I spent the day with a job shop that welds pipe frames and brackets. They run their own cells and pay for every repair. They want a six-axis welding robot arm on a floor stand. If it suits them, it suits the trade: plan for 2,000 a year.

**What it must do**
- Reach 1,420 mm from the turning axis to the wrist centre.
- Carry 10 kg at the tool flange, torch counted in.
- Axis speeds, base to flange: 210, 190, 210, 400, 400 and 600°/s.
- Cover at least 300° of floor.
- Weld right round an upright 180 mm pipe in one run.
- Repeat within ±0.1 mm.

**What it must fit**
- Their 350 A gas-cooled torch has a 25 mm neck and a 28 mm cable. That cable keeps catching on fixtures today.
- Tool flange: 62 mm spigot, eight M4 on a 56 mm circle, one 4 mm dowel.
- Some arms go on existing frames with four M16 on a 250 mm square, without the stand.
- The stand puts the arm's foot 400 to 500 mm above the floor, on at most 450 x 450 mm.
- Our usual 200 V three-phase cabinet.
- Arm at most 145 kg, with stand 200 kg.

**What it must live with**
- Spatter and grinding dust: IP54, and IP67 at the wrist.
- Running past the end of an axis at full speed should cost a cheap part, not a casting.
- Leads to the wrist must be changeable in the cell without draining oil.
- They may add a wire feeder on the arm later. Tell them what payload that leaves.

**Money:** arm and stand should cost us no more than 9,000 dollars to make, cabinet excluded.

**Our means** are those of any robot builder: machining, gear cutting and grinding, presswork, laser and welding, moulding in plastic and rubber, hardening and painting, with outside shops for forgings, extrusions, die, sand and investment castings, and the usual drive and bearing suppliers.

## Design

## What the load asks of each joint

Reach is split into 150 mm from the turning axis to the shoulder, 600 mm of upper arm, and a forearm of 640 mm that lies 200 mm above the elbow axis. Stretched out, that is 150 + 600 + √(640² + 200²) = 1,420 mm. The flange lies 100 mm beyond the wrist centre.

At the shoulder the payload alone asks 98 N x 1.37 m = 134 N m. With the arm's own weight I estimate 409 N m. At the elbow the payload alone asks 98 N x 0.77 m = 75 N m. A real torch is not a point on the flange, so I size the wrist for 10 kg lying 100 mm ahead and 100 mm aside: 98 N x 0.224 m = 22 N m at J4 and J5, and 9.8 N m at J6.

## Where the torch cable runs

A cable slung outside the arm is the cheapest, but it is what catches on fixtures today, and it wraps round the wrist in a full turn about a pipe. I take it through the arm instead: through the hollow J4 axis, across an open stretch at the front of the forearm, and out through the flange.

That decides the wrist. A fork would hold it from both sides, but would close in the space where the cable enters. I carry the wrist from its right side only, in one crossed roller bearing of 50 x 80 x 13. At peak torque on J5 and J6 together its load is 10.8 kN by estimate, against a static rating of 20.9 kN.

## The three large joints

J1 to J3 use bought cycloidal reducers whose own bearings carry the joint, so the castings need no second bearing seat.

- **J1** is hollow, so the leads can rise up its axis. The motor stands beside it and drives through 20 and 78 teeth: 32.5 x 78/20 = 127 to 1. The reducer allows 490 N m rated and 1,225 peak, and the 4.8 N m motor gives 608 before losses.
- **J2** has the same motor, on the axis, at 141 to 1. The reducer sets the limit: 412 N m rated, 1,029 peak.
- **J3** has 2.4 N m at 126 to 1, limited to 245 N m rated.

J2 has almost nothing in hand. A balancer or a larger reducer would cure that. The first adds a part that wears, on a machine whose owner pays for repairs; the second adds mass and cost. But a load 100 mm ahead of the flange already overruns the rating, so J2 must take the next larger reducer, at about the same ratio and with new seats in turret and upper arm. Its wider case also pushes J2's stop and the arm's lug outward.

## Three small joints round a cable

Hollow strain-wave units would suit J4 to J6. I reckon three of them at several times the price of gear pairs, and the cost aim rules them out. Instead, small motors drive one-start hypoid pinions. J4's ring is hollow, for the cable. The other two rings sit beside the cable, and J6's turns the hollow flange through a bevel pair.

- J4: 0.65 N m x 80 x 0.67 = 35 N m, against 22.
- J5: 0.48 x 83.6 x 0.66 = 26 N m, against 22 plus about 2 for the wrist's own weight. J6's drive also pushes on J5: with the load level to one side it can add 9.8 x 52/44 = 11.6 N m, which makes 19.6 + 2 + 11.6 = 33 N m, over the rating.
- J6: 0.48 x 57 x 0.63 = 17 N m, against 9.8.

J5 and J6 share motor, spur gears, bearings and spacers. Steel shims, ground in steps of 0.01 mm, set the mesh of the rings and bevels.

The speeds ask 4,400 to 4,500 rpm of the three large motors and 5,300 to 5,700 rpm of the small ones. That goes into their order.

## Iron where it stands still, aluminium where it moves

The base does not move, so its weight costs no torque. It is sand-cast in grey iron, which is cheaper than aluminium. Its lugs take M16 on the 250 mm square.

Turret, upper arm, elbow casing, forearm, wrist body and wrist housing are sand-cast in A356. The upper arm is a closed box, 104 x 65 mm, with walls of 7 to 9 mm. J2's peak torque bends it with 1,029 N m / 61 cm³ = 17 MPa. A crash on J2's stop, at 22 kN x 0.092 m, makes that 33 MPa; A356 yields at about 80 MPa even as cast. Such a hollow needs a core, which rules out pressure die casting. The core is held through three holes in the side, whose mouths are later milled to 36 mm, and outer walls have 1° of draft. Bearing and reducer seats are machined afterwards.

The stand is a square tube between two laser-cut plates, welded. At 2,000 a year moulds pay for the shoulder and elbow covers, in flame-retardant PC-ABS. Brackets, stops and flat rings are laser-cut; the J4 spindle, the tool flange, its housing and the spacers are turned. The spur gears are hobbed and then hardened, and only bore and seating face are ground. This saves grinding the flanks, but leaves 0.18 mm of backlash in the J1 pair, and up to 0.28 mm where both gears stray the slack way.

Motors, reducers, hypoid and bevel sets, bearings, seals, connectors and the torch are bought.

## Leads that twist

Six leads rise through a steel pipe on the J1 axis, up to a guide under the shoulder cover, and bow over there. The trunks have about 0.95 m free to twist, so ±170° gives 179°/m. The shortest motor lead has about 0.57 m, or 298°/m. All are robot cable for ±360°/m.

From the shoulder the trunks run up the outside of the upper arm to a junction at the elbow, with four sockets of different sizes so that no plug fits the wrong one.

Inside J4's 49 mm bore an aluminium conduit of 30.5 mm bore holds the torch cable. The wrist leads lie outside it, in a gap of (49 − 33.7)/2 = 7.65 mm for leads of up to 6.5 mm. Behind the elbow they make one free turn, which gives way as J4 winds them.

## Crashes that cost a small part

J2 and J3 each have a steel stop block with an aluminium cup at both ends. J2's peak torque pushes with 1,029/0.092 = 11.2 kN, which the cup bears. In a crash it crumples at about 22 kN, and 27 mm of crumpling takes 590 J, where I estimate 490. J1 has a hardened pin in the turret and a mild steel post on the base; the post bends and is replaced.

## Building and mending it

Stand, base, J1 reducer and turret go up first, then the J2 reducer and upper arm. The elbow is built on the bench with J4 and the forearm, and joins the arm at J3. The wrist body, with its gears and motors, is another bench unit, bolted to the forearm; wrist housing and flange follow. Harness, covers and torch come last.

To change a wrist lead, the fitter takes off the forearm's side cover, the lead clamp and the coupling bracket, draws out the torch cable, undoes one screw and draws the conduit out to the rear. With the leads' sealing insert lifted out as well, the lead passes with its plugs on, and no oil is drained.

## Against the brief

- **Reach:** met, 1,420 mm.
- **Payload:** to be tested even at the flange face, where J2 needs 409 of its 412 N m by estimate; that margin is smaller than the estimate's own error. Missed with the load 100 mm further out, where full stretch asks 419 N m, 2% over J2's rating. Missed with the load 100 mm aside as well, where J5 can need 33 N m against 26 rated; the motor that it shares with J6 must be longer, and give more than 33/(83.6 x 0.66) = 0.60 N m. Whether that fits the forearm, and whether the gears bear it, has to be worked out.
- **Speeds:** to be tested, since they rest on the motors' top speed; the ratios suit them for one axis at a time. J5 also turns J6, so the two share the J6 motor's speed.
- **Floor cover:** met, 340°.
- **Round a pipe in one run:** met. The seam takes 360° of J6, which has 540°.
- **Repeatability:** to be tested. J1's spur backlash alone can reach 0.28/78/32.5 x 1,420 = 0.16 mm at full reach, unless a point is approached from one side.
- **Torch, flange, M16 square, cabinet supply:** met. The mount clamps the 25 mm neck, and the 28 mm cable has a 30.5 mm conduit; the flange has a 62 mm spigot, eight M4 on 56 mm and a 4 mm dowel; the lugs take M16 on 250 mm; all motors are for 200 V.
- **Stand:** met, 450 mm high on 400 x 400 mm.
- **Mass:** met, 130 kg and 180 kg, which leaves the arm 15 kg for the changes to J2, J5 and the stops.
- **IP54 and IP67:** to be tested. For IP54 the connector panel on the base first needs a gasket.
- **Cheap crash parts:** J1 to J3 to be tested. Missed on J4 to J6, which have no hard stops; only the controller protects their cables. Each needs a stop with a cheap part that gives, and on J4 and J6, which turn more than 360°, one that trails along; size and room have to be worked out.
- **Wrist leads without draining oil:** to be tested. No oil is drained, but the coupling bracket shares two of the rear lid's eight screws, and the other six must keep the lid tight meanwhile.
- **Wire feeder:** seats are provided. Each kilogram there takes 0.77/1.37 = 0.56 kg off the payload at full reach.
- **Cost:** not costed. Made and bought parts must be priced at 2,000 a year, against the 9,000 dollars, before release. The iron base, gear pairs in the wrist, shared drives and unground flanks serve it.

Two lives need a twist rig: that of the harness, and that of the torch cable, which may take 190 + 270 = 460° over some 0.7 m.

The model below doesn't have these yet, and all four hold up its release:
- J2's reducer
- J5's motor
- the stops on J4 to J6
- the connector panel's gasket

design.py (build123d, millimetres) builds the pieces and their assembly, and ends with product, the parts list, where each made piece names the folder of its shop programs. Its other words: bodies: what moves as one, the first standing still; joins: how the copies of a body hold; joints: a tree, each at 0 in the pose drawn; loops: pins that close a linkage; couples: gears, screws, belts and cables; cables: drawn only; order: each copy with the way it comes from, and how far; show: about six seconds of the product at work; stands: false if it is held, hung or bolted down; mounted: what a wall, door or bench holds; yearly: how many are made in a year; spec: the ratings, loads, sizes and flows of such a product; drives: what moves each axis; tools: tool points with their payload. Part 1 of 5:

FILE: design.py
"""Six-axis hollow-wrist arc welding robot, 1420 mm reach and 10 kg payload, on its pedestal.

Each link has its own frame on its joint: with the upper arm upright and the forearm level,
x is the robot's left, -y is forward and z is up.
"""
import math
from dataclasses import dataclass, replace
from functools import cache

from build123d import *


# ---------------------------------------------------------------- kinds of features
DRAFT = math.tan(math.radians(1))
LEAD_IN = 0.5
SLIP, DRIVE_SLIP, LID_SLIP = 0.04, 0.02, 0.12  # play of a pilot, of a motor's or reducer's ground spigot in its H7 seat, and of a lid; taken off the shaft
BORED_UP_TO = 100
PRESS = 0.02  # interference of a bearing ring
NIP = 0.1  # a clamped ring or hub stands so far proud of its seat
SHIM = 0.46  # ground from 0.3 to 0.58 in steps of 0.01, and chosen at assembly to set the backlash
PRELOAD = 0.02  # the inner spacer of a back-to-back pair of bearings is so much shorter than what parts their outer rings
SLOT_FLOAT = 0.5  # a clocking pin is free by so much each way along its slot
QUENCH = 0.05  # a hardened tooth strays by so much
DRILL_POINT = 140
UP = (Align.CENTER, Align.CENTER, Align.MIN)
FLIP = Rot(180, 0, 0)
PITCH = {3: 0.5, 4: 0.7, 5: 0.8, 6: 1, 8: 1.25, 10: 1.5, 16: 2}
TAP_DRILL = {3: 2.5, 4: 3.3, 5: 4.2, 6: 5, 8: 6.8, 10: 8.5}
CLEARANCE = {3: 3.4, 4: 4.5, 5: 5.5, 6: 6.6, 8: 9, 10: 11, 16: 18}
COUNTERBORE = {3: 6.5, 4: 8, 5: 9.5, 6: 11, 8: 15, 10: 18, 16: 32}
CAP_HEAD = {3: (5.5, 2.5), 4: (7, 3), 5: (8.5, 4), 6: (10, 5), 8: (13, 6), 10: (16, 8), 16: (24, 14)}  # ISO 4762: head, key
FLAT_HEAD, FLAT_KEY = 2.24, {3: 2, 4: 2.5}  # ISO 10642: head in diameters, key
PLAIN_WASHERS = {8: (8.4, 16, 1.6), 10: (10.5, 20, 2), 16: (17, 30, 3)}  # ISO 7089, 300 HV
PLANES = {"X": Plane.YZ, "Y": Plane.XZ, "Z": Plane.XY}


def pilot(bore, play=SLIP):
    return bore - play


def clear_of(spigot):
    """The seat of a reducer's spigot: a little deeper, so that the case bears on its flange alone."""
    return spigot[0], spigot[1] + NIP


def polar(radius, angle, about=(0, 0)):
    return about[0] + radius * math.cos(math.radians(angle)), about[1] + radius * math.sin(math.radians(angle))


def across(axis, level):
    """The plane square to an axis; its two coordinates are the other two, in order."""
    return PLANES[axis].offset(-level if axis == "Y" else level)


def at(way, level, u=0, v=0):
    """A place on the plane square to an axis, with its z pointing that way."""
    return Location(across(way[1], level)) * Pos(u, v) * Rot(0 if way in ("+X", "-Y", "+Z") else 180, 0, 0)


def point(place, *local):
    return list((place * Pos(*local)).position)


def way(place, *local):
    return list((place * Pos(*(local or (0, 0, 1)))).position - place.position)


def spots(way, level, points):
    return [at(way, level, *p) for p in points]


def ring(place, diameter, angles, first=0):
    """Places on a bolt circle: a count, or a list of angles."""
    if isinstance(angles, int):
        angles = [first + k * 360 / angles for k in range(angles)]
    return [place * Pos(*polar(diameter / 2, a)) for a in angles]


def aimed(place, target):
    """The place, turned about its z until its x points at the target."""
    to = (place.inverse() * target).position
    return place * Rot(0, 0, math.degrees(math.atan2(to.Y, to.X)))


def oblong(u0, u1, v0, v1, r):
    return [(u1 - r, v0 + r, r), (u1 - r, v1 - r, r), (u0 + r, v1 - r, r), (u0 + r, v0 + r, r)]


def square(size, r):
    return oblong(-size / 2, size / 2, -size / 2, size / 2, r)


def octagon(flats, facet, r, v=0, fall=0):
    """Corner circles of an octagon; top and bottom close in toward +u for draft."""
    a, b = flats / 2 - r, facet / 2
    return [(a, v + b, r), (b, v + a - fall, r), (-b, v + a, r), (-a, v + b, r),
            (-a, v - b, r), (-b, v - a, r), (b, v - a + fall, r), (a, v - b, r)]


def corners(points):
    """The circles that round the corners (u, v, radius) of an anticlockwise polygon."""
    circles = []
    for k, (u, v, r) in enumerate(points):
        a, b = ((Vector(*points[n % len(points)][:2]) - Vector(u, v)).normalized() for n in (k - 1, k + 1))
        centre = Vector(u, v) + (a + b) * (r / abs(a.cross(b).Z))
        circles.append((centre.X, centre.Y, math.copysign(r, b.cross(a).Z)))
    return circles


def arcs(circles, inset=0):
    """An outline runs anticlockwise round circles (u, v, radius; negative for a hollow) like a belt.
    Gives centre, radius, first angle and sweep of each arc."""
    leaves = [math.degrees(math.atan2(b[1] - a[1], b[0] - a[0]) - math.acos((a[2] - b[2]) / math.dist(a[:2], b[:2])))
              for a, b in zip(circles, circles[1:] + circles[:1])]
    return [((u, v), r - inset, leaves[k - 1], (leaves[k] - leaves[k - 1]) % math.copysign(360, r))
            for k, (u, v, r) in enumerate(circles)]


def outline(plane, circles, inset=0):
    """The sketch of such an outline on a plane or place."""
    if len(circles) == 1:
        return plane * Face(Wire.make_circle(circles[0][2] - inset, Plane((*circles[0][:2], 0))))
    bows = [[polar(r, first + sweep * t, centre) for t in (0, 0.5, 1)] for centre, r, first, sweep in arcs(circles, inset)]
    edges = [e for a, b in zip(bows, bows[1:] + bows[:1]) for e in (Edge.make_three_point_arc(*a), Edge.make_line(a[2], b[0]))]
    return plane * Face(Wire(edges))


def drafted(axis, parting, circles, low, high, edge=0, slope=DRAFT):
    """Sections of a cast block that is widest at the parting; edge breaks its ends."""
    rows = {low: edge, low + edge: 0, high - edge: 0, high: edge} if edge else {low: 0, high: 0}
    if low <= parting <= high:
        rows[parting] = 0
    return [outline(across(axis, h), circles, abs(h - parting) * slope + more) for h, more in sorted(rows.items())]


def trim(point, outward):
    """Cuts away all that lies beyond a plane."""
    split(bisect_by=Plane(point, z_dir=outward), keep=Keep.BOTTOM)


def gable(point, outward, pull):
    """Ends a casting in two faces with draft that meet at the parting."""
    for side in (1, -1):
        trim(point, Vector(outward) + Vector(pull) * (side * DRAFT))


def blend(body, radius, where=lambda middle: True):
    """Rounds the inside corners of a casting."""
    meeting = {}
    for face in body.faces():
        for edge in face.edges():
            meeting.setdefault(edge, []).append(face.normal_at(edge @ 0.5))
    fillet([edge for edge, normals in meeting.items() if where(edge @ 0.5) and normals[0].get_angle(normals[-1]) > 25
            and body.part.is_inside(edge @ 0.5 + (normals[0] - normals[-1]).normalized() * 0.1)], radius)


def spun(points, place=Location(), mode=Mode.ADD):
    """Revolves the corners (radius, z) about the z of a place."""
    section = Face(Wire.make_polygon([(r, 0, z) for r, z in points]))
    revolve(place * section, Axis.Z.located(place), mode=mode)


def rod(diameter, low, high, places=(Location(),), mode=Mode.ADD):
    with Locations(*[p * Pos(0, 0, low) for p in places]):
        Cylinder(diameter / 2, high - low, align=UP, mode=mode)


def machine(features):
    for feature in features:
        feature.cut()


@dataclass
class Facing:
    """A face milled right across: width and length about a place, stock over it."""
    name: str
    place: Location
    size: tuple
    stock: float

    def cut(self):
        with Locations(self.place):
            Box(*self.size, self.stock, align=UP, mode=Mode.SUBTRACT)


@dataclass
class Pocket:
    """A flat floor inside an outline, with so much metal over it."""
    name: str
    way: str
    level: float
    circles: list
    stock: float
    frame: Location = None

    @property
    def place(self):
        return (self.frame or Location()) * at(self.way, self.level)

    def floor(self):
        return (self.frame or Location()) * outline(across(self.way[1], self.level), self.circles)

    def cut(self):
        extrude(self.floor(), self.stock, dir=Plane(self.place).z_dir, mode=Mode.SUBTRACT)


class Slot(Pocket):
    """A narrow pocket whose flanks guide a pin."""


@dataclass
class Seat:
    """A stepped bore with a lead-in: (diameter, depth) from the face inward; fits are H7."""
    name: str
    place: Location
    steps: list
    fits: tuple = ()
    thread: tuple = ()  # in its mouth: diameter, pitch, depth

    @property
    def honed(self):
        return max(self.fits, default=0) > BORED_UP_TO

    def cut(self):
        mouth = self.steps[0][0] / 2
        points, top = [(0, 0), (mouth + LEAD_IN, 0)], LEAD_IN
        for diameter, depth in self.steps:
            points, top = points + [(diameter / 2, -top), (diameter / 2, -depth)], depth
        spun(points + [(0, -top)], self.place, Mode.SUBTRACT)
        if self.thread:
            rod(self.thread[0], -self.thread[2], 0, [self.place], Mode.SUBTRACT)


@dataclass
class Channel:
    """A ring with a flat floor about a place, between two radii, with so much metal over it."""
    name: str
    place: Location
    radii: tuple
    stock: float

    def cut(self):
        inner, outer = self.radii
        spun([(inner, 0), (outer, 0), (outer, self.stock), (inner, self.stock)], self.place, Mode.SUBTRACT)


@dataclass
class Mark:
    """A V-groove along the x of a place; it lines up with its fellow on the next link when the axis is at zero."""
    name: str
    place: Location
    length: float
    depth: float = 0.8

    def cut(self):
        wide = 2 * self.depth
        half = [(0, 0, -self.depth), (0, wide, self.depth), (0, 0, self.depth)]
        with BuildPart(mode=Mode.PRIVATE) as notch:
            extrude(Face(Wire.make_polygon([*half[:2], (0, -wide, self.depth)])), self.length, dir=(1, 0, 0))
            for end in (Pos(), Pos(self.length, 0) * Rot(0, 0, 180)):
                revolve(end * Face(Wire.make_polygon(half)), Axis.Z.located(end), 180)
        add(self.place * notch.part, mode=Mode.SUBTRACT)


@dataclass
class Holes:
    """Like holes, drilled against the z of their places; end is "through", "point" or "flat"."""
    name: str
    places: list
    diameter: float
    depth: float
    end: str = "through"
    over: float = 0
    thread: int = 0
    thread_depth: float = 0
    reamed: bool = False
    fine: float = 0
    countersink: float = 0

    @property
    def place(self):
        return self.places[0]

    @property
    def pitch(self):
        return self.fine or PITCH[self.thread]

    def cut(self):
        r = self.diameter / 2
        tip = r / math.tan(math.radians(DRILL_POINT / 2)) if self.end == "point" else 0
        wall = [(r, self.over), (r, -self.depth)]
        if self.countersink:
            wall[:1] = [(self.countersink / 2, 0), (r, r - self.countersink / 2)]
        if self.thread:
            wall = [(self.thread / 2, self.over), (self.thread / 2, -self.thread_depth)]
            wall += [(r, -self.thread_depth), (r, -self.depth)] if tip else []
        with BuildPart(mode=Mode.PRIVATE) as hole:
            spun([(0, self.over), *wall, (0, -self.depth - tip)])
        with Locations(*self.places):
            add(hole.part, mode=Mode.SUBTRACT)


def tapped(name, places, size, depth, through=False, over=0):
    drilled = depth if through else depth + 2 * PITCH[size]
    return Holes(name, places, TAP_DRILL[size], drilled, "through" if through else "point", over, size, depth)


@dataclass
class Bolts:
    """Socket screws of class 12.9 with a locking patch: places on the tapped face with z toward the heads, whose seats lie grip above it."""
    name: str
    size: int
    length: int
    grip: float
    places: list
    washer: bool = False
    countersunk: bool = False

    @property
    def lift(self):
        return PLAIN_WASHERS[self.size][2] if self.washer else 0

    def heads(self):
        return [p * Pos(0, 0, self.grip) for p in self.places]

    def within(self, place):
        return replace(self, places=[place.inverse() * p for p in self.places])

    def clear(self):
        return Holes(self.name, self.heads(), CLEARANCE[self.size], self.grip, countersink=FLAT_HEAD * self.size * self.countersunk)

    def clear_from_seat(self, depth=0):
        return Holes(self.name, [p * FLIP for p in self.places], CLEARANCE[self.size], depth or self.grip)

    def sunk(self, depth):
        return Holes(self.name + " head", self.heads(), PLAIN_WASHERS[self.size][1] + 2 if self.washer else COUNTERBORE[self.size], 0, "flat", depth)

    def tapped(self, through=0, over=0):
        depth = through or math.ceil(self.length - self.grip - self.lift + 1.5 * PITCH[self.size])
        return tapped(self.name, self.places, self.size, depth, bool(through), over)

    def on(self, link):
        screw = (make_flat_screw if self.countersunk else make_screw)(self.size, self.length)
        return [link * head * Pos(0, 0, self.lift) * screw for head in self.heads()]

    def washers_on(self, link):
        return [link * head * make_ring(*PLAIN_WASHERS[self.size]) for head in self.heads()]


@dataclass
class Dowels:
    """Pins that are pressed into a face, and stand so far proud along the z of their places."""
    name: str
    diameter: int
    length: int
    proud: float
    places: list
    tight: float = 0  # their seats are reamed so much under size

    def within(self, place):
        return replace(self, places=[place.inverse() * p for p in self.places])

    def holes(self, places, depth, through, under=0):
        return Holes(self.name, places, self.diameter - under, through or depth + 2, "through" if through else "point", reamed=True)

    def seats(self, through=0):
        return self.holes(self.places, self.length - self.proud, through, self.tight)

    def mates(self, through=0):
        return self.holes([p * FLIP for p in self.places], self.proud, through)

    def slot(self, centre, through=0):
        """For the last pin, which only clocks what a spigot or another pin centres. The slot points at that centre; a through one is cut from the far face."""
        mouth, depth = (Pos(0, 0, through), through + 0.5) if through else (FLIP, self.proud + 1)
        ends = [(side * SLOT_FLOAT, 0, (self.diameter + SLIP) / 2) for side in (1, -1)]
        return Slot(self.name + " slot", "+Z", -depth, ends, depth, aimed(self.places[-1] * mouth, centre))

    def on(self, link):
        return [link * p * Pos(0, 0, self.proud - self.length) * make_dowel(self.diameter, self.length) for p in self.places]


@dataclass
class Turned:
    """A turned piece: (diameter, length) outside and inside from z = 0 up, every edge broken."""
    outside: list
    inside: list
    edge: float = LEAD_IN
    bevel: float = 0  # a larger chamfer at the top
    nose: float = 0  # depth of a 20 degree lead-in at the bottom, for the lip of a seal

    @property
    def length(self):
        return sum(length for _, length in self.outside)

    def line(self, steps, side):
        points, z = [], 0
        for k, (diameter, length) in enumerate(steps):
            r = diameter / 2
            drops = [side * (r - steps[n][0] / 2) if 0 <= n < len(steps) else math.inf for n in (k - 1, k + 1)]
            low, high = (max(0, min(self.edge, drop / 2, length / 3)) for drop in drops)
            if self.bevel and side > 0 and k == len(steps) - 1:
                high = self.bevel
            if self.nose and side > 0 and k == 0:
                points += [(r - self.nose, 0), (r, self.nose / math.tan(math.radians(20)))]
            else:
                points += [(r - side * low, z), (r, z + low)] if low else [(r, z)]
            z += length
            points += [(r, z - high), (r - side * high, z)] if high else [(r, z)]
        return points

    def revolve(self):
        bore = self.line(self.inside, -1) if self.inside else [(0, 0), (0, self.length)]
        spun(self.line(self.outside, 1) + bore[::-1])


KEYS = {8: (2, 0.8, 1), 9: (3, 1.2, 1.4), 14: (5, 2, 2.3), 19: (6, 2.5, 2.8)}  # DIN 6885: width, proud, hub depth


@dataclass
class Spur:
    """A spur gear with teeth from z = 0 to width, then a hub; the recess takes an end screw (both: diameter, length)."""
    module: float
    teeth: int
    width: float
    bore: float
    hub: tuple = ()
    recess: tuple = ()

    @property
    def backlash(self):
        """Of one gear: a pair keeps 0.04 modules where both have strayed the tight way."""
        return 0.02 * self.module + QUENCH

    @property
    def blank(self):
        steps = [(self.module * (self.teeth + 2), self.width)] + ([self.hub] if self.hub else [])
        mouth = [self.recess] if self.recess else []
        return Turned(steps, mouth + [(self.bore, sum(s[1] for s in steps) - sum(s[1] for s in mouth))], 0.3)

    def section(self):
        pressure, pitch = math.radians(20), self.module * self.teeth / 2
        base, root, tip = pitch * math.cos(pressure), pitch - 1.25 * self.module, pitch + self.module

        def half(r):
            roll = math.acos(min(base / r, 1))
            thick = (math.pi * self.module / 2 - self.backlash) / (2 * pitch)
            return math.degrees(thick + math.tan(pressure) - pressure - math.tan(roll) + roll)

        edges, step, foot = [], 360 / self.teeth, max(base, root)
        for k in range(self.teeth):
            rise, fall = ([polar(r, k * step + side * half(r)) for r in (root, foot, pitch, tip)] for side in (-1, 1))
            edges += [Edge.make_three_point_arc(*flank[1:]) for flank in (rise, fall)]
            edges += [Edge.make_line(*flank[:2]) for flank in (rise, fall) if foot > root]
            edges += [Edge.make_line(rise[3], fall[3]), Edge.make_line(fall[0], polar(root, (k + 1) * step - half(root)))]
        return Face(Wire(edges))


def centres(a, b):
    return a.module * (a.teeth + b.teeth) / 2


def meshed(place, gear, mate):
    """The place of a gear, turned to show its mate a gap."""
    return aimed(place, mate) * Rot(0, 0, 180 / gear.teeth)


@dataclass
class Flap:
    """A flange bent off a sheet at x, toward +x or -x (side), between two y; its outline starts where the bend ends."""
    x: float
    side: int
    span: tuple
    angle: float
    points: list
    holes: tuple = ()


@dataclass
class Sheet:
    """A piece of sheet on z = 0: outline, holes (x, y, diameter), windows and flanges."""
    thickness: float
    circles: list
    holes: tuple = ()
    windows: tuple = ()
    flaps: tuple = ()

    @property
    def radius(self):
        return self.thickness

    def hinge(self, flap):
        height = self.thickness + self.radius if flap.angle > 0 else -self.radius
        return Axis((flap.x, 0, height), (0, -flap.side * math.copysign(1, flap.angle), 0))

    def folded(self, flap):
        """Where the flange's own origin lies once it is bent."""
        pivot = self.hinge(flap).position
        return Pos(pivot) * Rot(0, -flap.side * flap.angle, 0) * Pos(0, 0, -pivot.Z)

    def web(self):
        with BuildSketch(mode=Mode.PRIVATE) as sketch:
            add(outline(Plane.XY, self.circles))
            for circles in [*self.windows, *([(x, y, d / 2)] for x, y, d in self.holes)]:
                add(outline(Plane.XY, circles), mode=Mode.SUBTRACT)
        return sketch.face()

    def leaf(self, flap):
        with BuildSketch(mode=Mode.PRIVATE) as sketch:
            Polygon(*[(flap.side * s, y) for s, y in [(0, flap.span[0]), *flap.points, (0, flap.span[1])]][::flap.side], align=None)
            fillet([v for v in sketch.vertices() if abs(v.X) > 1], 3)
            for s, y, d in flap.holes:
                with Locations((flap.side * s, y)):
                    Circle(d / 2, mode=Mode.SUBTRACT)
        return sketch.face()

    def form(self):
        extrude(self.web(), self.thickness, dir=(0, 0, 1))
        for flap in self.flaps:
            (y0, y1), t = flap.span, self.thickness
            root = Face(Wire.make_polygon([(flap.x, y0, 0), (flap.x, y1, 0), (flap.x, y1, t), (flap.x, y0, t)]))
            revolve(root, self.hinge(flap), abs(flap.angle))
            extrude(self.folded(flap) * self.leaf(flap), t, dir=Plane(self.folded(flap)).z_dir)


def pierced(bolts, place):
    """Clearance holes for screws in a sheet that lies at a place."""
    return [(p.position.X, p.position.Y, CLEARANCE[bolts.size]) for p in bolts.within(place).places]


@dataclass
class Servo:
    """A bought AC servo motor: flange face on z = 0, shaft toward +z, then stator, brake and encoder toward -z."""
    name: str
    frame: float
    flange: float
    spigot: tuple
    bolt_circle: float
    bolt: int
    lengths: tuple  # stator, brake, encoder
    shaft: tuple  # diameter, shoulder, end, end thread
    socket: float
    grams: tuple  # stator, rotor, brake, encoder
    o_ring: float
    end_leads: bool = False  # both sockets on the end of the encoder
    cap_socket: bool = False  # the encoder's socket on the side of its own cap

    def sockets(self):
        """The mouths of the power socket and the encoder socket."""
        stator, brake, encoder = self.lengths
        if self.end_leads:
            return spots("-Z", -sum(self.lengths) - self.socket / 2, [(-7, 0), (7, 0)])
        power, signal = spots("+X", (self.frame + self.socket) / 2, [(side * self.frame / 8, self.socket / 2 + 2 - stator) for side in (1, -1)])
        return [power, at("+X", (self.cap + self.socket) / 2, 0, -stator - brake - encoder / 2) if self.cap_socket else signal]

    @property
    def cap(self):
        return 0.78 * self.frame

    @property
    def on_stator(self):
        """How many of the two sockets the stator carries; the encoder carries the rest."""
        return 0 if self.end_leads else 2 - self.cap_socket


@dataclass
class Reducer:
    """A bought cycloidal reducer: the case's seat on z = 0, its spigot below, the output toward +z."""
    name: str
    diameter: float
    length: float
    spigot: tuple
    output: tuple  # diameter, height of its face
    bore: float
    o_rings: tuple  # spigot, and output inside its bolts
    grams: tuple  # case, carrier, input gear


@dataclass
class Hypoid:
    """A bought high-ratio hypoid set with a pinion of one start, and the pinion's mounting."""
    ratio: int
    ring: tuple  # inner and outer diameter of the teeth
    offset: float
    head: float  # diameter of the pinion
    lead: float  # of its tooth; negative for a left hand
    depth: float  # of the teeth
    play: float  # of the ring's gaps, a side
    collar: float  # length of the pinion's thick part in front of its bearings
    bearing: tuple
    span: float  # over both bearings
    reach: float  # from the mouth of their bore to the ring's axis
    wheel: Spur

    @property
    def mesh(self):
        """Toe, middle and heel of the teeth, along the pinion from the ring's axis."""
        toe, heel = (math.sqrt(d ** 2 / 4 - self.offset ** 2) for d in self.ring)
        return toe, (toe + heel) / 2, heel

    @property
    def height(self):
        """Of the pinion's axis over the tips of the ring's teeth."""
        return self.head / 2 - self.depth

    @property
    def shim(self):
        """DIN 988, under the outer ring of the front bearing."""
        return self.bearing[1] - 10, self.bearing[1], 0.5

    def tooth(self, foot, top, play=0.0):
        """Corners (across, up) of the pinion's tooth between two shares of the depth from the pitch line."""
        return [(side * (abs(self.lead) / 4 + play - up * self.depth * math.tan(math.radians(22.5))), up * self.depth)
                for side, up in ((-1, foot), (-1, top), (1, top), (1, foot))]


# ---------------------------------------------------------------- axes
SHOULDER_AHEAD, SHOULDER_UP, UPPER_ARM, ELBOW_UP, FOREARM_LENGTH, WRIST_LENGTH = 150, 450, 600, 200, 640, 100
PEDESTAL_HEIGHT = 450
A1, A2, A3, A4, A5, A6 = 2, 31.5, 62, 13, 25, 0
# J3 is counted from the upper arm. The controller also keeps J2 and J3 from folding the wrist into base or pedestal
RANGES = {"J1": (-170, 170), "J2": (-90, 160), "J3": (-190, 85), "J4": (-190, 190), "J5": (-140, 140), "J6": (-270, 270)}
J2 = (-SHOULDER_AHEAD, SHOULDER_UP)  # y and z in the turret
J5 = (-FOREARM_LENGTH, 0)  # y and z in the forearm

BASE = Pos(0, 0, PEDESTAL_HEIGHT)
TURRET = BASE * Rot(0, 0, A1)
ARM = TURRET * Pos(0, *J2) * Rot(A2, 0, 0)
ELBOW = ARM * Pos(0, 0, UPPER_ARM) * Rot(A3 - A2, 0, 0)
J4_LINE = Pos(0, 0, ELBOW_UP)
FOREARM = ELBOW * J4_LINE * Rot(0, A4, 0)
WRIST = FOREARM * Pos(0, *J5) * Rot(A5, 0, 0)
FLANGE = WRIST * Rot(0, A6, 0) * at("-Y", -WRIST_LENGTH)

# ---------------------------------------------------------------- bought drives, bearings and seals
# The motors' shaft ends, the reducers' holes and zero marks, the gear sets and the slim lip seals are made to order.
# Each shaft's shoulder stands proud of the spigot, so that the hub which it carries runs clear of the motor's face.
MAIN_MOTOR = Servo("AC servo motor 200 V 1.5 kW 4.8 Nm, 130 frame, with shaft seal, brake, thermal protector and absolute encoder",
                   130, 12, (110, 5), 145, 8, (104, 28, 28), (19, 6, 28, 8), 20, (5600, 2300, 1300, 400), 113)
J3_MOTOR = Servo("AC servo motor 200 V 0.75 kW 2.4 Nm, 90 frame, with shaft seal, brake, thermal protector and absolute encoder",
                 88, 9, (80, 4), 100, 6, (94, 22, 30), (14, 5, 31, 5), 14, (2300, 800, 700, 300), 81)
J4_MOTOR = Servo("AC servo motor 200 V 0.35 kW 0.65 Nm, 60 frame, with shaft seal, brake, thermal protector and absolute encoder",
                 60, 7, (50, 3), 70, 4, (82, 16, 16), (9, 8, 28, 4), 12, (800, 250, 250, 100), 53, cap_socket=True)
WRIST_MOTOR = Servo("AC servo motor 200 V 0.25 kW 0.48 Nm, 40 frame, with shaft seal, brake, thermal protector and absolute encoder",
                    40, 5, (30, 2.5), 45, 3, (82, 22, 18), (8, 10, 25.5, 3), 12, (550, 170, 200, 80), 33, end_leads=True)
J2_REDUCER = Reducer("cycloidal reducer RV-42N size, 141:1, with main bearings and input gear",
                     159, 39, (130, 18), (118, 44), 36, (122, 66), (2300, 3700, 300))
J3_REDUCER = Reducer("cycloidal reducer RV-25N size, 126:1, with main bearings and input gear",
                     133, 32, (110, 22), (94, 37), 28, (100, 50), (1500, 2150, 150))
J1_REDUCTION, J2_RATIO, J3_RATIO = 32.5, 141, 126
BEVEL_MODULE, BEVEL_TEETH, BEVEL_FACE = 1.5, (52, 44), 7
# bore, outside, width
J4_BEARING, J6_BEARING = (80, 120, 16), (50, 65, 7)
J5_BEARING = (50, 80, 13)  # it bears both wrist meshes: C0 20.9 kN, against 5.2 at J5's peak torque and 10.8 with J6 at its peak as well
SHAFT_BEARING = (15, 35, 11)  # hypoid pinions and cross shaft: C0 4.65 kN, twice the wrist pinions' equivalent load at peak torque
SHAFT_COLLAR, SHAFT_FILLET = 20, 0.6  # a pinion's shoulder for it
PIPE_SEAL, J4_SEAL, J5_SEAL, WRIST_SEAL, TAIL_SEAL = (55, 68, 6), (85, 100, 9), (58, 65, 4), (65, 72, 4), (48, 55, 4)
CORD, GROOVE = 2, (2.8, 1.6)  # O-ring cord; width and depth of its groove
GASKET, GASKET_GAP = 1, 0.85
# A motor's power lead has three phases and earth (J1, J2: 1.5 mm2; J3: 0.75; J4 to J6: 0.5), and two brake cores.
POWER_LEADS = {"trunk": 14, "J1": 10, "J2": 10, "J3": 7, "J4": 6.5, "J5": 6.5, "J6": 6.5}  # diameters
ENCODER_LEADS = {"trunk": 10, "J1": 6, "J2": 6, "J3": 5, "J4": 4, "J5": 4, "J6": 4}
CLAMP_HEIGHT, CLAMP_PITCH, CLAMP_END, CLAMP_EYES = 20, 24, 16, [Pos(u, 0) for u in (-8, 8)]
PLUG, PLUG_PITCH = (10, 8, 14, 3), 1  # DIN 908 and DIN 906: thread, length, collar, its height
EARTH_LEAD, EARTH_LUG, EARTH_WAY = 3, (1.3, 13), (18.5, 3)  # lug: thickness with its toothed washer, length; its place in a clamp


def port(name, places, wall):
    """The fine thread for a plug, right through a wall."""
    return Holes(name, places, PLUG[0] - PLUG_PITCH, wall, thread=PLUG[0], thread_depth=wall, fine=PLUG_PITCH)


def vent(name, place, wall, seat=16):
    """A short thread for a plug, and a small drilling on from it that leaves the sealing faces whole."""
    thread = replace(port(name, [place], PLUG[1] + 1), depth=PLUG[1] + 3, end="point")
    return [Holes(name + " seat", [place], seat, 0, "flat", 4), thread, Holes(name, [place], 5, wall)]


def o_ring_groove(name, place, bore):
    """In the face at a place."""
    (width, depth), r = GROOVE, (bore + CORD) / 2
    return Channel(name, place * Pos(0, 0, -depth), (r - width / 2, r + width / 2), depth)


# ---------------------------------------------------------------- stops
# A stop is met so many degrees beyond the controller's limit, and bears its drive's peak torque. Hit at speed, it gives and is replaced:
# with 10 kg at full reach the J1 post bends 19 mm at 27 kN to take 510 J (links 390, rotor 120). A J2 buffer crumples at 22 kN, and takes 590 J
# in 70% of its length, where 490 come in (links 240, rotor 125, gravity 125); a J3 buffer takes 135 J at 14 kN, where 100 come in.
STOP_THICKNESS, OVERRUN, LUG_ANGLE, BUFFER_FLOOR = 19.05, 2, 22, 2


@dataclass
class Stop:
    """A steel block on a reducer's seat with an aluminium cup at each end, between the two angles at which the arm's lug must end."""
    joint: str
    seat: Location
    radius: float
    limits: tuple
    width: float
    cup: tuple  # outside, bore, length
    bolt: tuple  # size, length, pitch
    heel: float = 0  # radius of a third bolt, where the axes of the cups cross

    @property
    def place(self):
        return self.seat * Rot(0, 0, sum(self.limits) / 2)

    def ends(self):
        """The middles of the block's end faces, with z toward the lug and x outward."""
        half = (self.limits[1] - self.limits[0] - LUG_ANGLE) / 2 - OVERRUN
        return [Rot(0, 0, side * half) * Pos(self.radius, -side * self.cup[2], STOP_THICKNESS / 2) * Rot(-side * 90, 0, 0) for side in (-1, 1)]

    @property
    def block(self):
        rim = [(*point(end, side * u / 2, 0, 0)[:2], 2) for end, side in zip(self.ends(), (1, -1)) for u in (-self.width, self.width)]
        heel = [(self.heel + 11, v, 6) for v in (-9, 9) if self.heel]
        return Sheet(STOP_THICKNESS, corners(rim[:2] + heel + rim[2:]))

    @property
    def bolts(self):
        size, length, pitch = self.bolt
        points = [(self.ends()[0].position.X, v / 2) for v in (-pitch, pitch)] + [(self.heel, 0)] * bool(self.heel)
        return Bolts(f"{self.joint} stop bolt", size, length, STOP_THICKNESS, [self.place * Pos(*p) for p in points])

    @property
    def screws(self):
        return Bolts(f"{self.joint} buffer screw", 4, 6, BUFFER_FLOOR, [self.place * end for end in self.ends()])

    @property
    def block_cuts(self):
        return [self.bolts.within(self.place).clear(), self.screws.within(self.place).tapped()]

    @property
    def buffer(self):
        return Turned([self.cup[::2]], [], 0.3)

    @property
    def buffer_cuts(self):
        _, bore, length = self.cup
        return [Holes("hollow", [Pos(0, 0, length)], bore, length - BUFFER_FLOOR, "flat"), Holes("screw", [Pos(0, 0, BUFFER_FLOOR)], CLEARANCE[4], BUFFER_FLOOR)]


# ---------------------------------------------------------------- pedestal
COLUMN, COLUMN_WALL, COLUMN_RADIUS = 215.9, 6.35, 12.7
TOP_PLATE, PLATE_THICKNESS = 350, 15.88
FOOT_PLATE, ANCHOR_SQUARE = 400, 340
BOLT_SQUARE, FOOT, FOOT_HEIGHT = 250, 283, 18
QUARTERS = [(1, 1), (-1, 1), (-1, -1), (1, -1)]
BASE_BOLTS = [(x * BOLT_SQUARE / 2, y * BOLT_SQUARE / 2) for x, y in QUARTERS]
SEAT_THICKNESS = 15  # of the top plate under the base, milled after welding
COLUMN_LENGTH = PEDESTAL_HEIGHT - PLATE_THICKNESS - SEAT_THICKNESS
PEDESTAL_TOP = Sheet(PLATE_THICKNESS, square(TOP_PLATE, 4), [(*p, CLEARANCE[16]) for p in BASE_BOLTS])
LOCATING_SPOTS = [(121 * x, 103 * y) for x, y in QUARTERS]
BASE_DOWELS = Dowels("Base dowel", 8, 20, 10, spots("+Z", 0, LOCATING_SPOTS[::2]))
PEDESTAL_TOP_PLACE = Pos(0, 0, -SEAT_THICKNESS)
PEDESTAL_TOP_CUTS = [Pocket("base seat", "+Z", SEAT_THICKNESS, square(300, 12), PLATE_THICKNESS - SEAT_THICKNESS),
                     BASE_DOWELS.within(PEDESTAL_TOP_PLACE).seats()]
PEDESTAL_FOOT = Sheet(PLATE_THICKNESS, square(FOOT_PLATE, 10),
                      [(x * ANCHOR_SQUARE / 2, y * ANCHOR_SQUARE / 2, 22) for x, y in QUARTERS] + [(0, 0, 120)])

# ---------------------------------------------------------------- base and J1
BASE_TOP, BASE_ROOF, BASE_WALL, BASE_BACK, STOCK = 218, 186, 16, FOOT / 2, 3
BASE_LOW = [(0, 0, 145), (72, 125, 22), (-72, 125, 22)]
BASE_HIGH = [(0, 0, 119), (60, 121, 22), (-60, 121, 22)]
BASE_WINDOW = oblong(-52, 52, 40, 168, 12)
J1_SEAT, J1_RING, J1_TOP = 215, 222, 282
J1_CARRIER, J1_PILOT, J1_SPIGOT, J1_BORE = 176, 160, (191, 5), 66
J1_O_RINGS = (148, 182)
PIPE_SEAT, PIPE_TOP, PIPE_FLANGE, PIPE_SPIGOT = 206, 322, 84, 8
PIPE_GROOVE, PIPE_O_RING = (52.8, 2, 2), (52, 1.5)  # groove: diameter, from, width
J1_GEAR, J1_PINION = Spur(2, 78, 12, 68), Spur(2, 20, 15, 19, (30, 15.5), (25, 8))
J1_MOTOR_SEAT, J1_GEAR_LEVEL = 330, 295
J1_MOTOR_AT = polar(centres(J1_GEAR, J1_PINION), 70)
J1_MOTOR_PLACE = at("-Z", J1_MOTOR_SEAT, *J1_MOTOR_AT) * Rot(0, 0, 90)
J1_PINION_PLACE = aimed(Pos(*J1_MOTOR_AT, J1_MOTOR_SEAT - MAIN_MOTOR.shaft[1] - J1_PINION.blank.length), Pos())
J1_GEAR_PLACE = meshed(Pos(0, 0, J1_GEAR_LEVEL), J1_GEAR, J1_PINION_PLACE)
J1_PLACE, PIPE_PLACE = Pos(0, 0, J1_SEAT), Pos(0, 0, PIPE_SEAT - PIPE_SPIGOT)
J1_STOP_RADIUS, J1_STOP_FOOT = 126, 14
J1_STOP_SIDE = [(44, 0, 2), (44, J1_STOP_FOOT, 3), (11, J1_STOP_FOOT, 5), (8.5, 62, 2)]
# The stop pin hangs from the turret by its press fit alone. It is hardened, so that an overrun bends the post and leaves it straight
J1_STOP_PIN = Dowels("J1 stop pin", 20, 60, 18, [at("-Z", J1_TOP, 0, -J1_STOP_RADIUS - 5)], tight=0.03)
J1_DRAIN, GREASE_WAY = at("-X", -120, 0, 200), Holes("grease way", [at("+Z", J1_SEAT, -52, 0)], 10, 20, "point")  # below the reducer
J1_DRAIN_PORT = replace(port("grease drain", [J1_DRAIN], PLUG[1] + 2), depth=68, end="point", over=2)
PIPE_BUSH = Turned([(54, 2), (48.04, 10)], [(44, 12)], 1)
J1_STOP_PLACE = at("-Y", J1_STOP_RADIUS + STOP_THICKNESS / 2, 0, BASE_TOP)
PANEL_PLACE = at("+Y", BASE_BACK, 0, 104)
PANEL_THICKNESS, SOCKET_DEPTH, BATTERY_DEPTH = 4.76, 20, 52
PANEL_LEVELS = (46, 10, -50)  # power, encoders, batteries
PANEL_ROWS = [PANEL_PLACE * Pos(0, v, PANEL_THICKNESS) for v in PANEL_LEVELS]

PIPE_SCREWS = Bolts("Pipe screw", 4, 10, 4, ring(Pos(0, 0, PIPE_SEAT), 72, 4, 45))
J1_CARRIER_BOLTS = Bolts("J1 carrier bolt", 10, 70, 55, ring(J1_PLACE, 128, 9))
J1_GEAR_SCREWS = Bolts("Centre gear screw", 5, 12, 6, ring(J1_GEAR_PLACE, 84, 6))
J1_CASE_BOLTS = Bolts("J1 case bolt", 8, 40, 26, ring(Pos(0, 0, J1_TOP), 206, [-72, -48, -24, 0, 16, 120, 144, 168, 192, 212, 232]), washer=True)
J1_CARRIER_DOWEL = Dowels("J1 carrier dowel", 6, 16, 9, ring(J1_PLACE * FLIP, 128, [-20]))
J1_CASE_DOWEL = Dowels("J1 case dowel", 6, 16, 9, ring(at("+Z", J1_TOP), 206, [-108]))
J1_STOP_BOLTS = Bolts("J1 stop bolt", 10, 30, J1_STOP_FOOT, spots("+Z", BASE_TOP, [(x, J1_STOP_RADIUS) for x in (-32, 32)]))
PANEL_SCREWS = Bolts("Panel screw", 5, 12, PANEL_THICKNESS, [PANEL_PLACE * Pos(60 * x, 70 * y) for x, y in QUARTERS])
SOCKET_SCREWS = Bolts("Socket screw", 4, 8, 4, [row * Pos(u, 0) for row in PANEL_ROWS for u in (-44, 44)])

PIPE = Turned([(PIPE_SEAL[0], PIPE_SPIGOT), (pilot(PIPE_FLANGE), 4), (PIPE_SEAL[0], PIPE_TOP - PIPE_SEAT - 4)],
              [(48, PIPE_TOP - PIPE_SEAT + PIPE_SPIGOT)], 1)
PIPE_CUTS = [PIPE_SCREWS.within(PIPE_PLACE).clear_from_seat()]
J1_STOP = Sheet(STOP_THICKNESS, corners(J1_STOP_SIDE + [(-u, v, r) for u, v, r in J1_STOP_SIDE[::-1]]))
J1_STOP_CUTS = [J1_STOP_BOLTS.within(J1_STOP_PLACE).clear()]
J1_GEAR_CUTS = [J1_GEAR_SCREWS.within(J1_GEAR_PLACE).sunk(6), J1_GEAR_SCREWS.within(J1_GEAR_PLACE).clear()]
PANEL = Sheet(PANEL_THICKNESS, oblong(-68, 68, -78, 78, 6), pierced(PANEL_SCREWS, PANEL_PLACE),
              [oblong(-35, 35, v - 11, v + 11, 3) for v in PANEL_LEVELS])
# The six leads through J1 are torsion cables. They lie untied, and are greased where they slide.
# The grommet grips them close behind the panel; from there they are free to twist, up the axis and over the harness guide on the turret.
GROMMET, GROMMET_PLACE = (52, 58, 4), at("-Y", 100, 0, 76)  # neck, collars and their height
GROMMET_LEADS = {"trunk": [(-11, -13), (-11, 14)], "J1": [(9, -4), (16, 7)], "J2": [(8, -16), (14, 16)]}  # power, encoder
PIPE_LEADS = {"trunk": [(-14, 0), (-3, 14)], "J1": [(-4, -15), (10, 1)], "J2": [(10, -11), (8, 11)]}
HOLDER_THICKNESS, HOLDER_RISE, HOLDER_TOE = 3.42, 40, 19
HOLDER_PLACE = Pos(GROMMET_PLACE.position) * Pos(0, 0, HOLDER_RISE) * Rot(0, 0, 90)
HOLDER_SCREWS = Bolts("Holder screw", 4, 8, HOLDER_THICKNESS, spots("-Y", BASE_BACK, [(x, HOLDER_PLACE.position.Z + HOLDER_TOE) for x in (-9, 9)]))
HOLDER_REACH, HOLDER_EYE = BASE_BACK - GROMMET_PLACE.position.Y - 2 * HOLDER_THICKNESS, HOLDER_RISE - HOLDER_THICKNESS
HOLDER_RIM = [(HOLDER_EYE - 16, -33), (HOLDER_EYE + 14, -33), (HOLDER_EYE + 33, -14)]
HOLDER = Sheet(HOLDER_THICKNESS, oblong(HOLDER_THICKNESS, HOLDER_REACH, -18, 18, 2), flaps=(
    Flap(HOLDER_REACH, 1, (-16, 16), 90, [(19, -16), (19, 16)], [(HOLDER_TOE - 2 * HOLDER_THICKNESS, v, CLEARANCE[4]) for v in (-9, 9)]),
    Flap(HOLDER_THICKNESS, -1, (-16, 16), -90, HOLDER_RIM + [(s, -v) for s, v in HOLDER_RIM[::-1]], [(HOLDER_EYE, 0, GROMMET[0])])))
BASE_EARTH = Bolts("Base earth screw", 4, 6, EARTH_LUG[0], [PANEL_PLACE * at("-Z", 0, 44, 28) * Rot(0, 0, 180)])

PANEL_CUTS = [bolts.within(PANEL_PLACE).tapped(PANEL_THICKNESS) for bolts in (SOCKET_SCREWS, HOLDER_SCREWS, BASE_EARTH)]
LOCATING_HOLES = replace(BASE_DOWELS, places=spots("+Z", 0, LOCATING_SPOTS)).mates(FOOT_HEIGHT + 2)
BASE_CUTS = [
    Facing("foot", at("-Z", 0), (310, 310), STOCK + 1),
    Holes("hold-down bolt", spots("-Z", 0, BASE_BOLTS), CLEARANCE[16], FOOT_HEIGHT + 2), LOCATING_HOLES,
    Facing("top", at("+Z", BASE_TOP, 0, 10), (250, 280), STOCK + 1),
    Seat("reducer pilot and pipe seat", at("+Z", BASE_TOP),
         [(J1_PILOT, BASE_TOP - J1_SEAT), (PIPE_FLANGE, BASE_TOP - PIPE_SEAT)], (J1_PILOT, PIPE_FLANGE)),
    Seat("pipe O-ring", at("+Z", PIPE_SEAT), [(PIPE_SEAL[0] + 0.2, PIPE_SEAT - BASE_ROOF + 1)], (PIPE_SEAL[0] + 0.2,)),
    Holes("hold-down bolt head", spots("+Z", FOOT_HEIGHT, BASE_BOLTS), 35, 0, "flat", 3),
    J1_CARRIER_BOLTS.tapped(), J1_CARRIER_DOWEL.slot(J1_PLACE), PIPE_SCREWS.tapped(), J1_STOP_BOLTS.tapped(), GREASE_WAY,
    Mark("J1 zero", at("+Z", BASE_TOP, J1_RING / 2 - 1, 0), 9),
    Facing("back", at("+Y", BASE_BACK, 0, BASE_TOP / 2), (200, 230), 8),
    PANEL_SCREWS.tapped(),
]

# ---------------------------------------------------------------- turret and J2
TURRET_PARTING, DECK = -22, 322
J2_SEAT, J2_MOTOR_SEAT, J2_WALL_RADIUS, J2_STOP_RADIUS = -42, -8, 82, 92
J2_PLACE, J2_MOTOR_PLACE = at("-X", J2_SEAT, *J2), at("-X", J2_MOTOR_SEAT, *J2)
J2_STOP = Stop("J2", J2_PLACE, J2_STOP_RADIUS, (270 - RANGES["J2"][0], 630 - RANGES["J2"][1]), 26, (18, 14, 40), (10, 35, 32), 122)
TURRET_DECK = [(0, 0, 117), (88, 146, 14), (TURRET_PARTING, 148, 14)]
TURRET_PAD = [(89, 39, 12), (88, 145, 12), (TURRET_PARTING, 147, 12), (TURRET_PARTING, 37, 12)]
TURRET_WALL = [(*J2, J2_WALL_RADIUS), (-132, 286.5, 8), (-48, 286.5, 8), (*polar(95, -13, J2), 14)]
TURRET_HEEL = [(-198, 364, 8), (-131, 286, 7), (-52, 286, 7), (-80, 364, 8)]
TURRET_APRON = [(-222, 366, 6), (-168, 306, 6), (-124, 306, 6), (-124, 316, 6), (-196, 366, 6)]
TURRET_WEB, WALL_FILLET = [(-225, 446, 6), (-225, 360, 6), (-190, 360, 6)], 8  # they lead the J2 wall into the apron without a notch
STOP_PIN_BOSS = oblong(-150, -112, 278.5, 334, 7)
J2_MARK_PAD, SIDE_PAD, SIDE_PAD_FACE = oblong(-234.5, -224, 440, 460, 2), oblong(-34, 6, 283, 318, 4), 119
SIDE_HOLES = [tapped("equipment seat", [at("+X", x, y, z)], size, 9, over=2)
              for size, x, y, z in ((6, SIDE_PAD_FACE, -14, 290), (8, 113, 42, 301), (8, 111, 58, 301), (6, 109.5, 74, 290))]
# Two DIN 580 M10, 230 kg each, lift the robot in a sling with legs of 1200 in front and 1260 behind: shoulder cover off, J2 at 10 and J3 at 85 degrees.
# The centre of gravity then hangs 95 under the line between them, and the robot lists 2 degrees. The rear one stands on a steel arm under the cover
EYEBOLT_PLACE, EYEBOLT_THREAD = at("+Z", SHOULDER_UP + J2_WALL_RADIUS + 9, -29, -SHOULDER_AHEAD - 36), (10, 17)
LIFTING_PLACE, LIFTING_THICKNESS, LIFTING_TOP = Location(across("X", J2_MOTOR_SEAT)), 25.4, 482
LIFTING_X, LIFTING_Y, LIFTING_FRONT, LIFTING_BACK = J2_MOTOR_SEAT + LIFTING_THICKNESS / 2, -61, -78, -48  # its eye, and its two edges
LEDGE_TOP, LEDGE_END = 474, -28  # it carries the harness guide, and leaves the J1 axis free
EYEBOLTS = [EYEBOLT_PLACE * Rot(0, 0, 65), at("+Z", LIFTING_TOP, LIFTING_X, LIFTING_Y)]
LIFTING_BOLTS = Bolts("Lifting arm bolt", 10, 45, LIFTING_THICKNESS, spots("+X", J2_MOTOR_SEAT, [(-63, 396), (-63, 432)]))
LIFTING_ARM = Sheet(LIFTING_THICKNESS, corners([(LIFTING_FRONT, 381, 6), (LIFTING_BACK, 381, 6), (LIFTING_BACK, 440, 15), (LEDGE_END, 456, 6), (LEDGE_END, LEDGE_TOP, 1),
                                                (LIFTING_BACK, LEDGE_TOP, 0.5), (LIFTING_BACK, LIFTING_TOP, 0.5), (LIFTING_FRONT, LIFTING_TOP, 2)]))
GUIDE_PLACE = Pos(0, 0, LEDGE_TOP)
GUIDE_SCREWS = Bolts("Guide screw", 4, 12, HOLDER_THICKNESS, spots("+Z", LEDGE_TOP, [(LIFTING_X + u, LEDGE_END - 8) for u in (-6, 6)]))
LIFTING_ARM_CUTS = [LIFTING_BOLTS.within(LIFTING_PLACE).clear(), GUIDE_SCREWS.within(LIFTING_PLACE).tapped(),
                    tapped("eyebolt", [LIFTING_PLACE.inverse() * EYEBOLTS[1]], EYEBOLT_THREAD[0], EYEBOLT_THREAD[1] + 3)]
# The harness guide keeps the leads on the J1 axis up to the top of the shoulder cover, where they bow over. Its grommet grips those of J1 and J2
# ahead of their plugs; the trunks slide down through its second bush, and run back over the deck to their clamp.
GUIDE_EYES, GUIDE_RIM = [(0, 0), (110, 0)], 30
GUIDE_BUSH, GUIDE_BARB = (44, 48, 54, 2), (0.5, 3, 0.2)  # bore, hole, flange and its height; the barb's hold, length and play
GUIDE_GROMMET, GUIDE_GRIP = (36, 42, 4), (78, -39)  # neck, collars and their height; its place
GUIDE_LEADS = {"J1": [(-3, -9), (-3, 4)], "J2": [(9, 2), (2, 11)]}  # in the grommet: power, encoder
TRUNK_LOOP = [((4, -5), 520, 0), ((5, 11), 530, 18)]  # each trunk: place in the second bush, top of its bow, height of its way back over the clamp
TRUNK_PASS = (-5, -35)  # the corner of that way, between the rising leads and the J2 wall
GUIDE_FORK = [(-0.2, 1, -0.5), (4.3, -4, 4)]  # it straddles the lifting arm: a prong's root and tip, from the arm's rear edge
GUIDE = Sheet(HOLDER_THICKNESS, [*((LIFTING_X + side * (LIFTING_THICKNESS / 2 + u), LIFTING_BACK + v, r) for side in (-1, 1) for u, v, r in GUIDE_FORK[::side]),
                                 (*GUIDE_GRIP, GUIDE_GROMMET[1] / 2 + 3), *((*eye, GUIDE_RIM) for eye in GUIDE_EYES[::-1])],
              [(*eye, GUIDE_BUSH[1]) for eye in GUIDE_EYES] + [(*GUIDE_GRIP, GUIDE_GROMMET[0])] + pierced(GUIDE_SCREWS, GUIDE_PLACE))
RISER = Turned([(14, 16)], [(CLEARANCE[6], 16)])  # lifts the trunks off the pipe's rim
TURRET_CLAMP = at("+Z", DECK - 3 + RISER.length, -97, 0)
RISER_BOLT = Bolts("Riser bolt", 6, 45, RISER.length + CLAMP_HEIGHT, [TURRET_CLAMP * eye * Pos(0, 0, -RISER.length) for eye in CLAMP_EYES])
TURRET_PLUG, J1_VENT = spots("+Z", DECK - 4, [(52, -42), (32, -56)])
J2_VENT = at("+Z", SHOULDER_UP + J2_WALL_RADIUS - 2, -17, -SHOULDER_AHEAD)

COVER_RIM, COVER_WALL, COVER_DRAFT = -28, 3, 2.5
COVER_END, COVER_SLANT, COVER_ROUND, COVER_HEM = 149, 5.5, 18, 328
COVER_CHEEK = (124, -231, -60)  # where the front turns toward the side, and the way it then faces
COVER_CORNERS = [(-238, 540), (-238, 388), (-168, 288), (174, 288), (174, 558), (16, 558), (-14, 540)]
COVER_CHIN = Vector(0, *COVER_CORNERS[2]) - Vector(0, *COVER_CORNERS[1])
CHIN = Plane((COVER_RIM, *COVER_CORNERS[1]), (1, 0, 0), (0, COVER_CHIN.Z, -COVER_CHIN.Y)).location * Rot(0, COVER_DRAFT, 0) * Pos(0, 0, -COVER_WALL)
CROWN = Pos(COVER_RIM, 52, COVER_CORNERS[4][1]) * Rot(0, COVER_DRAFT, 0) * Pos(10, 0, -COVER_WALL)
CHIN_SCREWS = Bolts("Shoulder cover screw", 5, 10, COVER_WALL, [CHIN * Pos(80, -36), CHIN * Pos(92, -92)])
CROWN_SCREW = Bolts("Shoulder cover top screw", 4, 8, COVER_WALL, [CROWN, CROWN * Pos(0, 30)])
STAY_THICKNESS, STAY_HALF, STAY_X, STAY_Y, STAY_FOOT, STAY_TOE = 4.76, 24, -42, 67, DECK - 3, 24
STAY_PLACE = Plane((STAY_X, STAY_Y, STAY_FOOT), (0, 0, 1), (-1, 0, 0)).location
STAY_SCREWS = Bolts("Stay screw", 6, 14, STAY_THICKNESS, spots("+Z", STAY_FOOT, [(STAY_X - STAY_TOE, STAY_Y + v) for v in (-8, 8)]))
STAY_TOP = (CROWN.position.Z + (CROWN.position.X - STAY_X - STAY_THICKNESS) * math.tan(math.radians(COVER_DRAFT))
            - 2 * STAY_THICKNESS / math.cos(math.radians(COVER_DRAFT)) - STAY_FOOT)
STAY = Sheet(STAY_THICKNESS, oblong(2 * STAY_THICKNESS, STAY_TOP, -STAY_HALF - 2, STAY_HALF + 2, 2), flaps=(
    Flap(2 * STAY_THICKNESS, -1, (-STAY_HALF, STAY_HALF), 90, [(24, -STAY_HALF), (24, STAY_HALF)],
         [(STAY_TOE - 2 * STAY_THICKNESS, v, CLEARANCE[6]) for v in (-8, 8)]),
    Flap(STAY_TOP, 1, (-STAY_HALF, STAY_HALF), -90 - COVER_DRAFT, [(29, -STAY_HALF), (29, STAY_HALF)])))
STAY_CUTS = [CROWN_SCREW.within(STAY_PLACE).tapped(STAY_THICKNESS)]


def motor_bolts(name, motor, place, length, angles=(45, 135, 225, 315)):
    return Bolts(name, motor.bolt, length, motor.flange, ring(place * FLIP, motor.bolt_circle, angles))


J1_MOTOR_BOLTS = motor_bolts("J1 motor bolt", MAIN_MOTOR, J1_MOTOR_PLACE, 25)
J2_MOTOR_BOLTS = motor_bolts("J2 motor bolt", MAIN_MOTOR, J2_MOTOR_PLACE, 25)
J2_CASE_BOLTS = Bolts("J2 case bolt", 6, 35, 23, ring(J2_PLACE, 145, 16, 11.25))
J2_CASE_DOWEL = Dowels("J2 case dowel", 6, 16, 9, ring(J2_PLACE * FLIP, 145, [270]))
GEAR_ROOF = 309
TURRET_CUTS = [
    Facing("underside", at("-Z", J1_TOP, 0, 5), (250, 330), 6),
    Seat("reducer spigot and gear room", at("-Z", J1_TOP), [clear_of(J1_SPIGOT), (166, GEAR_ROOF - J1_TOP)], (J1_SPIGOT[0],)),
    J1_STOP_PIN.seats(), J1_CASE_DOWEL.slot(J1_PLACE), J1_CASE_BOLTS.clear_from_seat(J1_MOTOR_SEAT + 5 - J1_TOP),
    Facing("J1 motor pad", at("+Z", J1_MOTOR_SEAT, *J1_MOTOR_AT), (144, 144), 6),
    Seat("J1 motor spigot and pinion room", at("+Z", J1_MOTOR_SEAT, *J1_MOTOR_AT), [(MAIN_MOTOR.spigot[0], 6), (50, 40)], (MAIN_MOTOR.spigot[0],)),
    Seat("pipe seal", at("+Z", J1_MOTOR_SEAT), [(PIPE_SEAL[1], 17), (58, 22)], (PIPE_SEAL[1],)),
    Pocket("stay and clamp seat", "+Z", STAY_FOOT, oblong(-126, -39, -34, 100, 7), 5),
    J1_CASE_BOLTS.sunk(26), J1_MOTOR_BOLTS.tapped(), STAY_SCREWS.tapped(),
    RISER_BOLT.tapped(),
    Holes("grease plug seat", [TURRET_PLUG, J1_VENT], 18, 0, "flat", 5), port("grease plug", [TURRET_PLUG, J1_VENT], 9),
    *vent("J2 vent", J2_VENT, 29),
    Pocket("eyebolt seat", "+Z", 0, square(40, 7), 4, EYEBOLT_PLACE), tapped("eyebolt", [EYEBOLT_PLACE], EYEBOLT_THREAD[0], EYEBOLT_THREAD[1] + 3),
    Pocket("J2 reducer face", "-X", J2_SEAT, oblong(-250, -25, DECK + 6, 560, 12), STOCK + 1),
    Seat("J2 reducer spigot", J2_PLACE, [clear_of(J2_REDUCER.spigot), (MAIN_MOTOR.spigot[0], J2_MOTOR_SEAT - J2_SEAT + STOCK + 1)], (J2_REDUCER.spigot[0], MAIN_MOTOR.spigot[0])),
    J2_CASE_BOLTS.tapped(), J2_CASE_DOWEL.slot(J2_PLACE), J2_STOP.bolts.tapped(), Mark("J2 zero", J2_PLACE * Pos(-J2_WALL_RADIUS - 4, 0), 7),
    Pocket("J2 motor face", "+X", J2_MOTOR_SEAT, oblong(-250, -25, 380, 560, 12), STOCK + 1),
    Seat("J2 motor lead-in", J2_MOTOR_PLACE * FLIP, [(MAIN_MOTOR.spigot[0], 1)]),
    J2_MOTOR_BOLTS.tapped(), LIFTING_BOLTS.tapped(), CHIN_SCREWS.tapped(),
]

# ---------------------------------------------------------------- upper arm
ARM_INNER, ARM_OUTER, ARM_HALF, ARM_WALL = -100, -165, 52, 7
ARM_INNER_WALL = 9  # it feeds the beads round the core holes as the casting freezes
ARM_HUBS = (80, 68)
ARM_SIDE = [(0, 0, ARM_HUBS[0]), (ARM_HALF + 400, 215, -400), (ARM_HALF + 200, 500, -200),
            (0, UPPER_ARM, ARM_HUBS[1]), (-ARM_HALF - 200, 500, -200), (-ARM_HALF - 900, 290, -900)]
ARM_FRONT = corners([(ARM_INNER, -100, 4), (ARM_INNER, 690, 4), (-130, 690, 4), (-140, 562, 40), (ARM_OUTER, 518, 40), (ARM_OUTER, 175, 150), (-116, -100, 4)])
ARM_ROOT_BORE = oblong(-134, ARM_INNER - ARM_INNER_WALL, -60, 56, 6)
ARM_BORE = oblong(ARM_OUTER + ARM_WALL + 1, ARM_INNER - ARM_INNER_WALL, ARM_WALL - ARM_HALF, ARM_HALF - ARM_WALL, 6)
ARM_TOP_BORE = oblong(-142, ARM_INNER - ARM_INNER_WALL, ARM_WALL - ARM_HALF, ARM_HALF - ARM_WALL, 6)
ARM_HOLLOW = [(82, ARM_ROOT_BORE, 4), (86, ARM_ROOT_BORE, 0), (200, ARM_BORE, 0), (510, ARM_BORE, 0), (536, ARM_TOP_BORE, 2)]
CORE_HOLES, CORE_HOLE, CAP_DEPTH = (174, 317, 456), 36, 5
CORE_BEAD = (23, 56, 12)  # inside, round each core hole: radii of its crown and foot, and the wall there
J3_SEAT, J3_MOTOR_SEAT, J3_STOP_RADIUS = -62, -26, 80
PILOT_DEPTH, STOP_BOSS = 4, (48, 60, -86)  # the boss under the J2 lug: height, radius, face
LUG_DEPTH, LUG_GAP = 20, 1.5  # a stop lug along the radius, and its tip from the face that it passes
LUG_BUTTRESS = (-66, 80, 104, 25)  # round the root of the J2 lug: its face, from and to the radius, and the splay of its flanks
J2_OUTPUT = at("-X", J2_SEAT - J2_REDUCER.output[1])
J3_OUTPUT = at("-X", J3_SEAT - J3_REDUCER.output[1], 0, UPPER_ARM)
J2_OUTPUT_BOLTS = Bolts("J2 output bolt", 10, 35, 20, ring(J2_OUTPUT, 88, 9), washer=True)
J3_OUTPUT_BOLTS = Bolts("J3 output bolt", 8, 30, 17, ring(J3_OUTPUT, 68, 9), washer=True)
J2_OUTPUT_DOWEL = Dowels("J2 output dowel", 6, 16, 9, ring(J2_OUTPUT, 88, [180]))
J3_OUTPUT_DOWEL = Dowels("J3 output dowel", 6, 16, 9, ring(J3_OUTPUT, 68, [180]))
MARK_SIDES = {"J2": Rot(0, 0, 180), "J3": Rot(0, 0, 0)}  # J2 is read from the front, J3 from behind
ARM_JOINTS = [(J2_OUTPUT, J2_REDUCER, J2_OUTPUT_BOLTS, 116), (J3_OUTPUT, J3_REDUCER, J3_OUTPUT_BOLTS, 96)]  # last: the bolts' recess
ARM_PLUGS = [place * Pos(0, 0, bolts.grip) for place, _, bolts, _ in ARM_JOINTS]
ARM_CLAMPS = [at("-X", ARM_OUTER + 2.5, 18, z) * Rot(0, 0, -90) for z in (245, 410)]
CABLE_CLAMP_BOLTS, CLAMP_BOSS = Bolts("Cable clamp bolt", 6, 30, CLAMP_HEIGHT, [place * eye for place in ARM_CLAMPS for eye in CLAMP_EYES]), 10
ARM_EARTH = Bolts("Arm earth screw", 4, 6, EARTH_LUG[0], [ARM_CLAMPS[1] * Pos(-36, EARTH_WAY[0])])
UPPER_ARM_CUTS = [
    *[cut for place, reducer, bolts, recess in ARM_JOINTS for cut in (
        Pocket("hub face", "-Z", -PILOT_DEPTH, [(0, 0, reducer.diameter / 2)], STOCK + 1, place),
        Seat("reducer pilot", place * Pos(0, 0, -PILOT_DEPTH) * FLIP, [(reducer.output[0], PILOT_DEPTH)], (reducer.output[0],)),
        Pocket("bolt recess", "+Z", bolts.grip, [(0, 0, recess / 2 - 3)], STOCK + 1, place),
        bolts.clear(), port("grease plug", [place * Pos(0, 0, bolts.grip)], bolts.grip))],
    J2_OUTPUT_DOWEL.slot(J2_OUTPUT), J3_OUTPUT_DOWEL.slot(J3_OUTPUT),
    *[Mark(f"{joint} zero", place * side * at("-Z", -PILOT_DEPTH, reducer.diameter / 2 - 13, 0), 8)
      for (joint, side), (place, reducer, _, _) in zip(MARK_SIDES.items(), ARM_JOINTS)],
    Holes("core hole cap", spots("+X", ARM_INNER, [(0, z) for z in CORE_HOLES]), CORE_HOLE, CAP_DEPTH, "flat", 1),
    *[Pocket("clamp seat", "+Z", 0, oblong(*ends, -26, 26, 7), 3, place) for place, ends in zip(ARM_CLAMPS, ((-18, 18), (-46, 28)))],
    CABLE_CLAMP_BOLTS.tapped(CLAMP_BOSS), ARM_EARTH.tapped(ARM_WALL),
]

# ---------------------------------------------------------------- elbow, J3 and J4
ELBOW_PARTING = -29
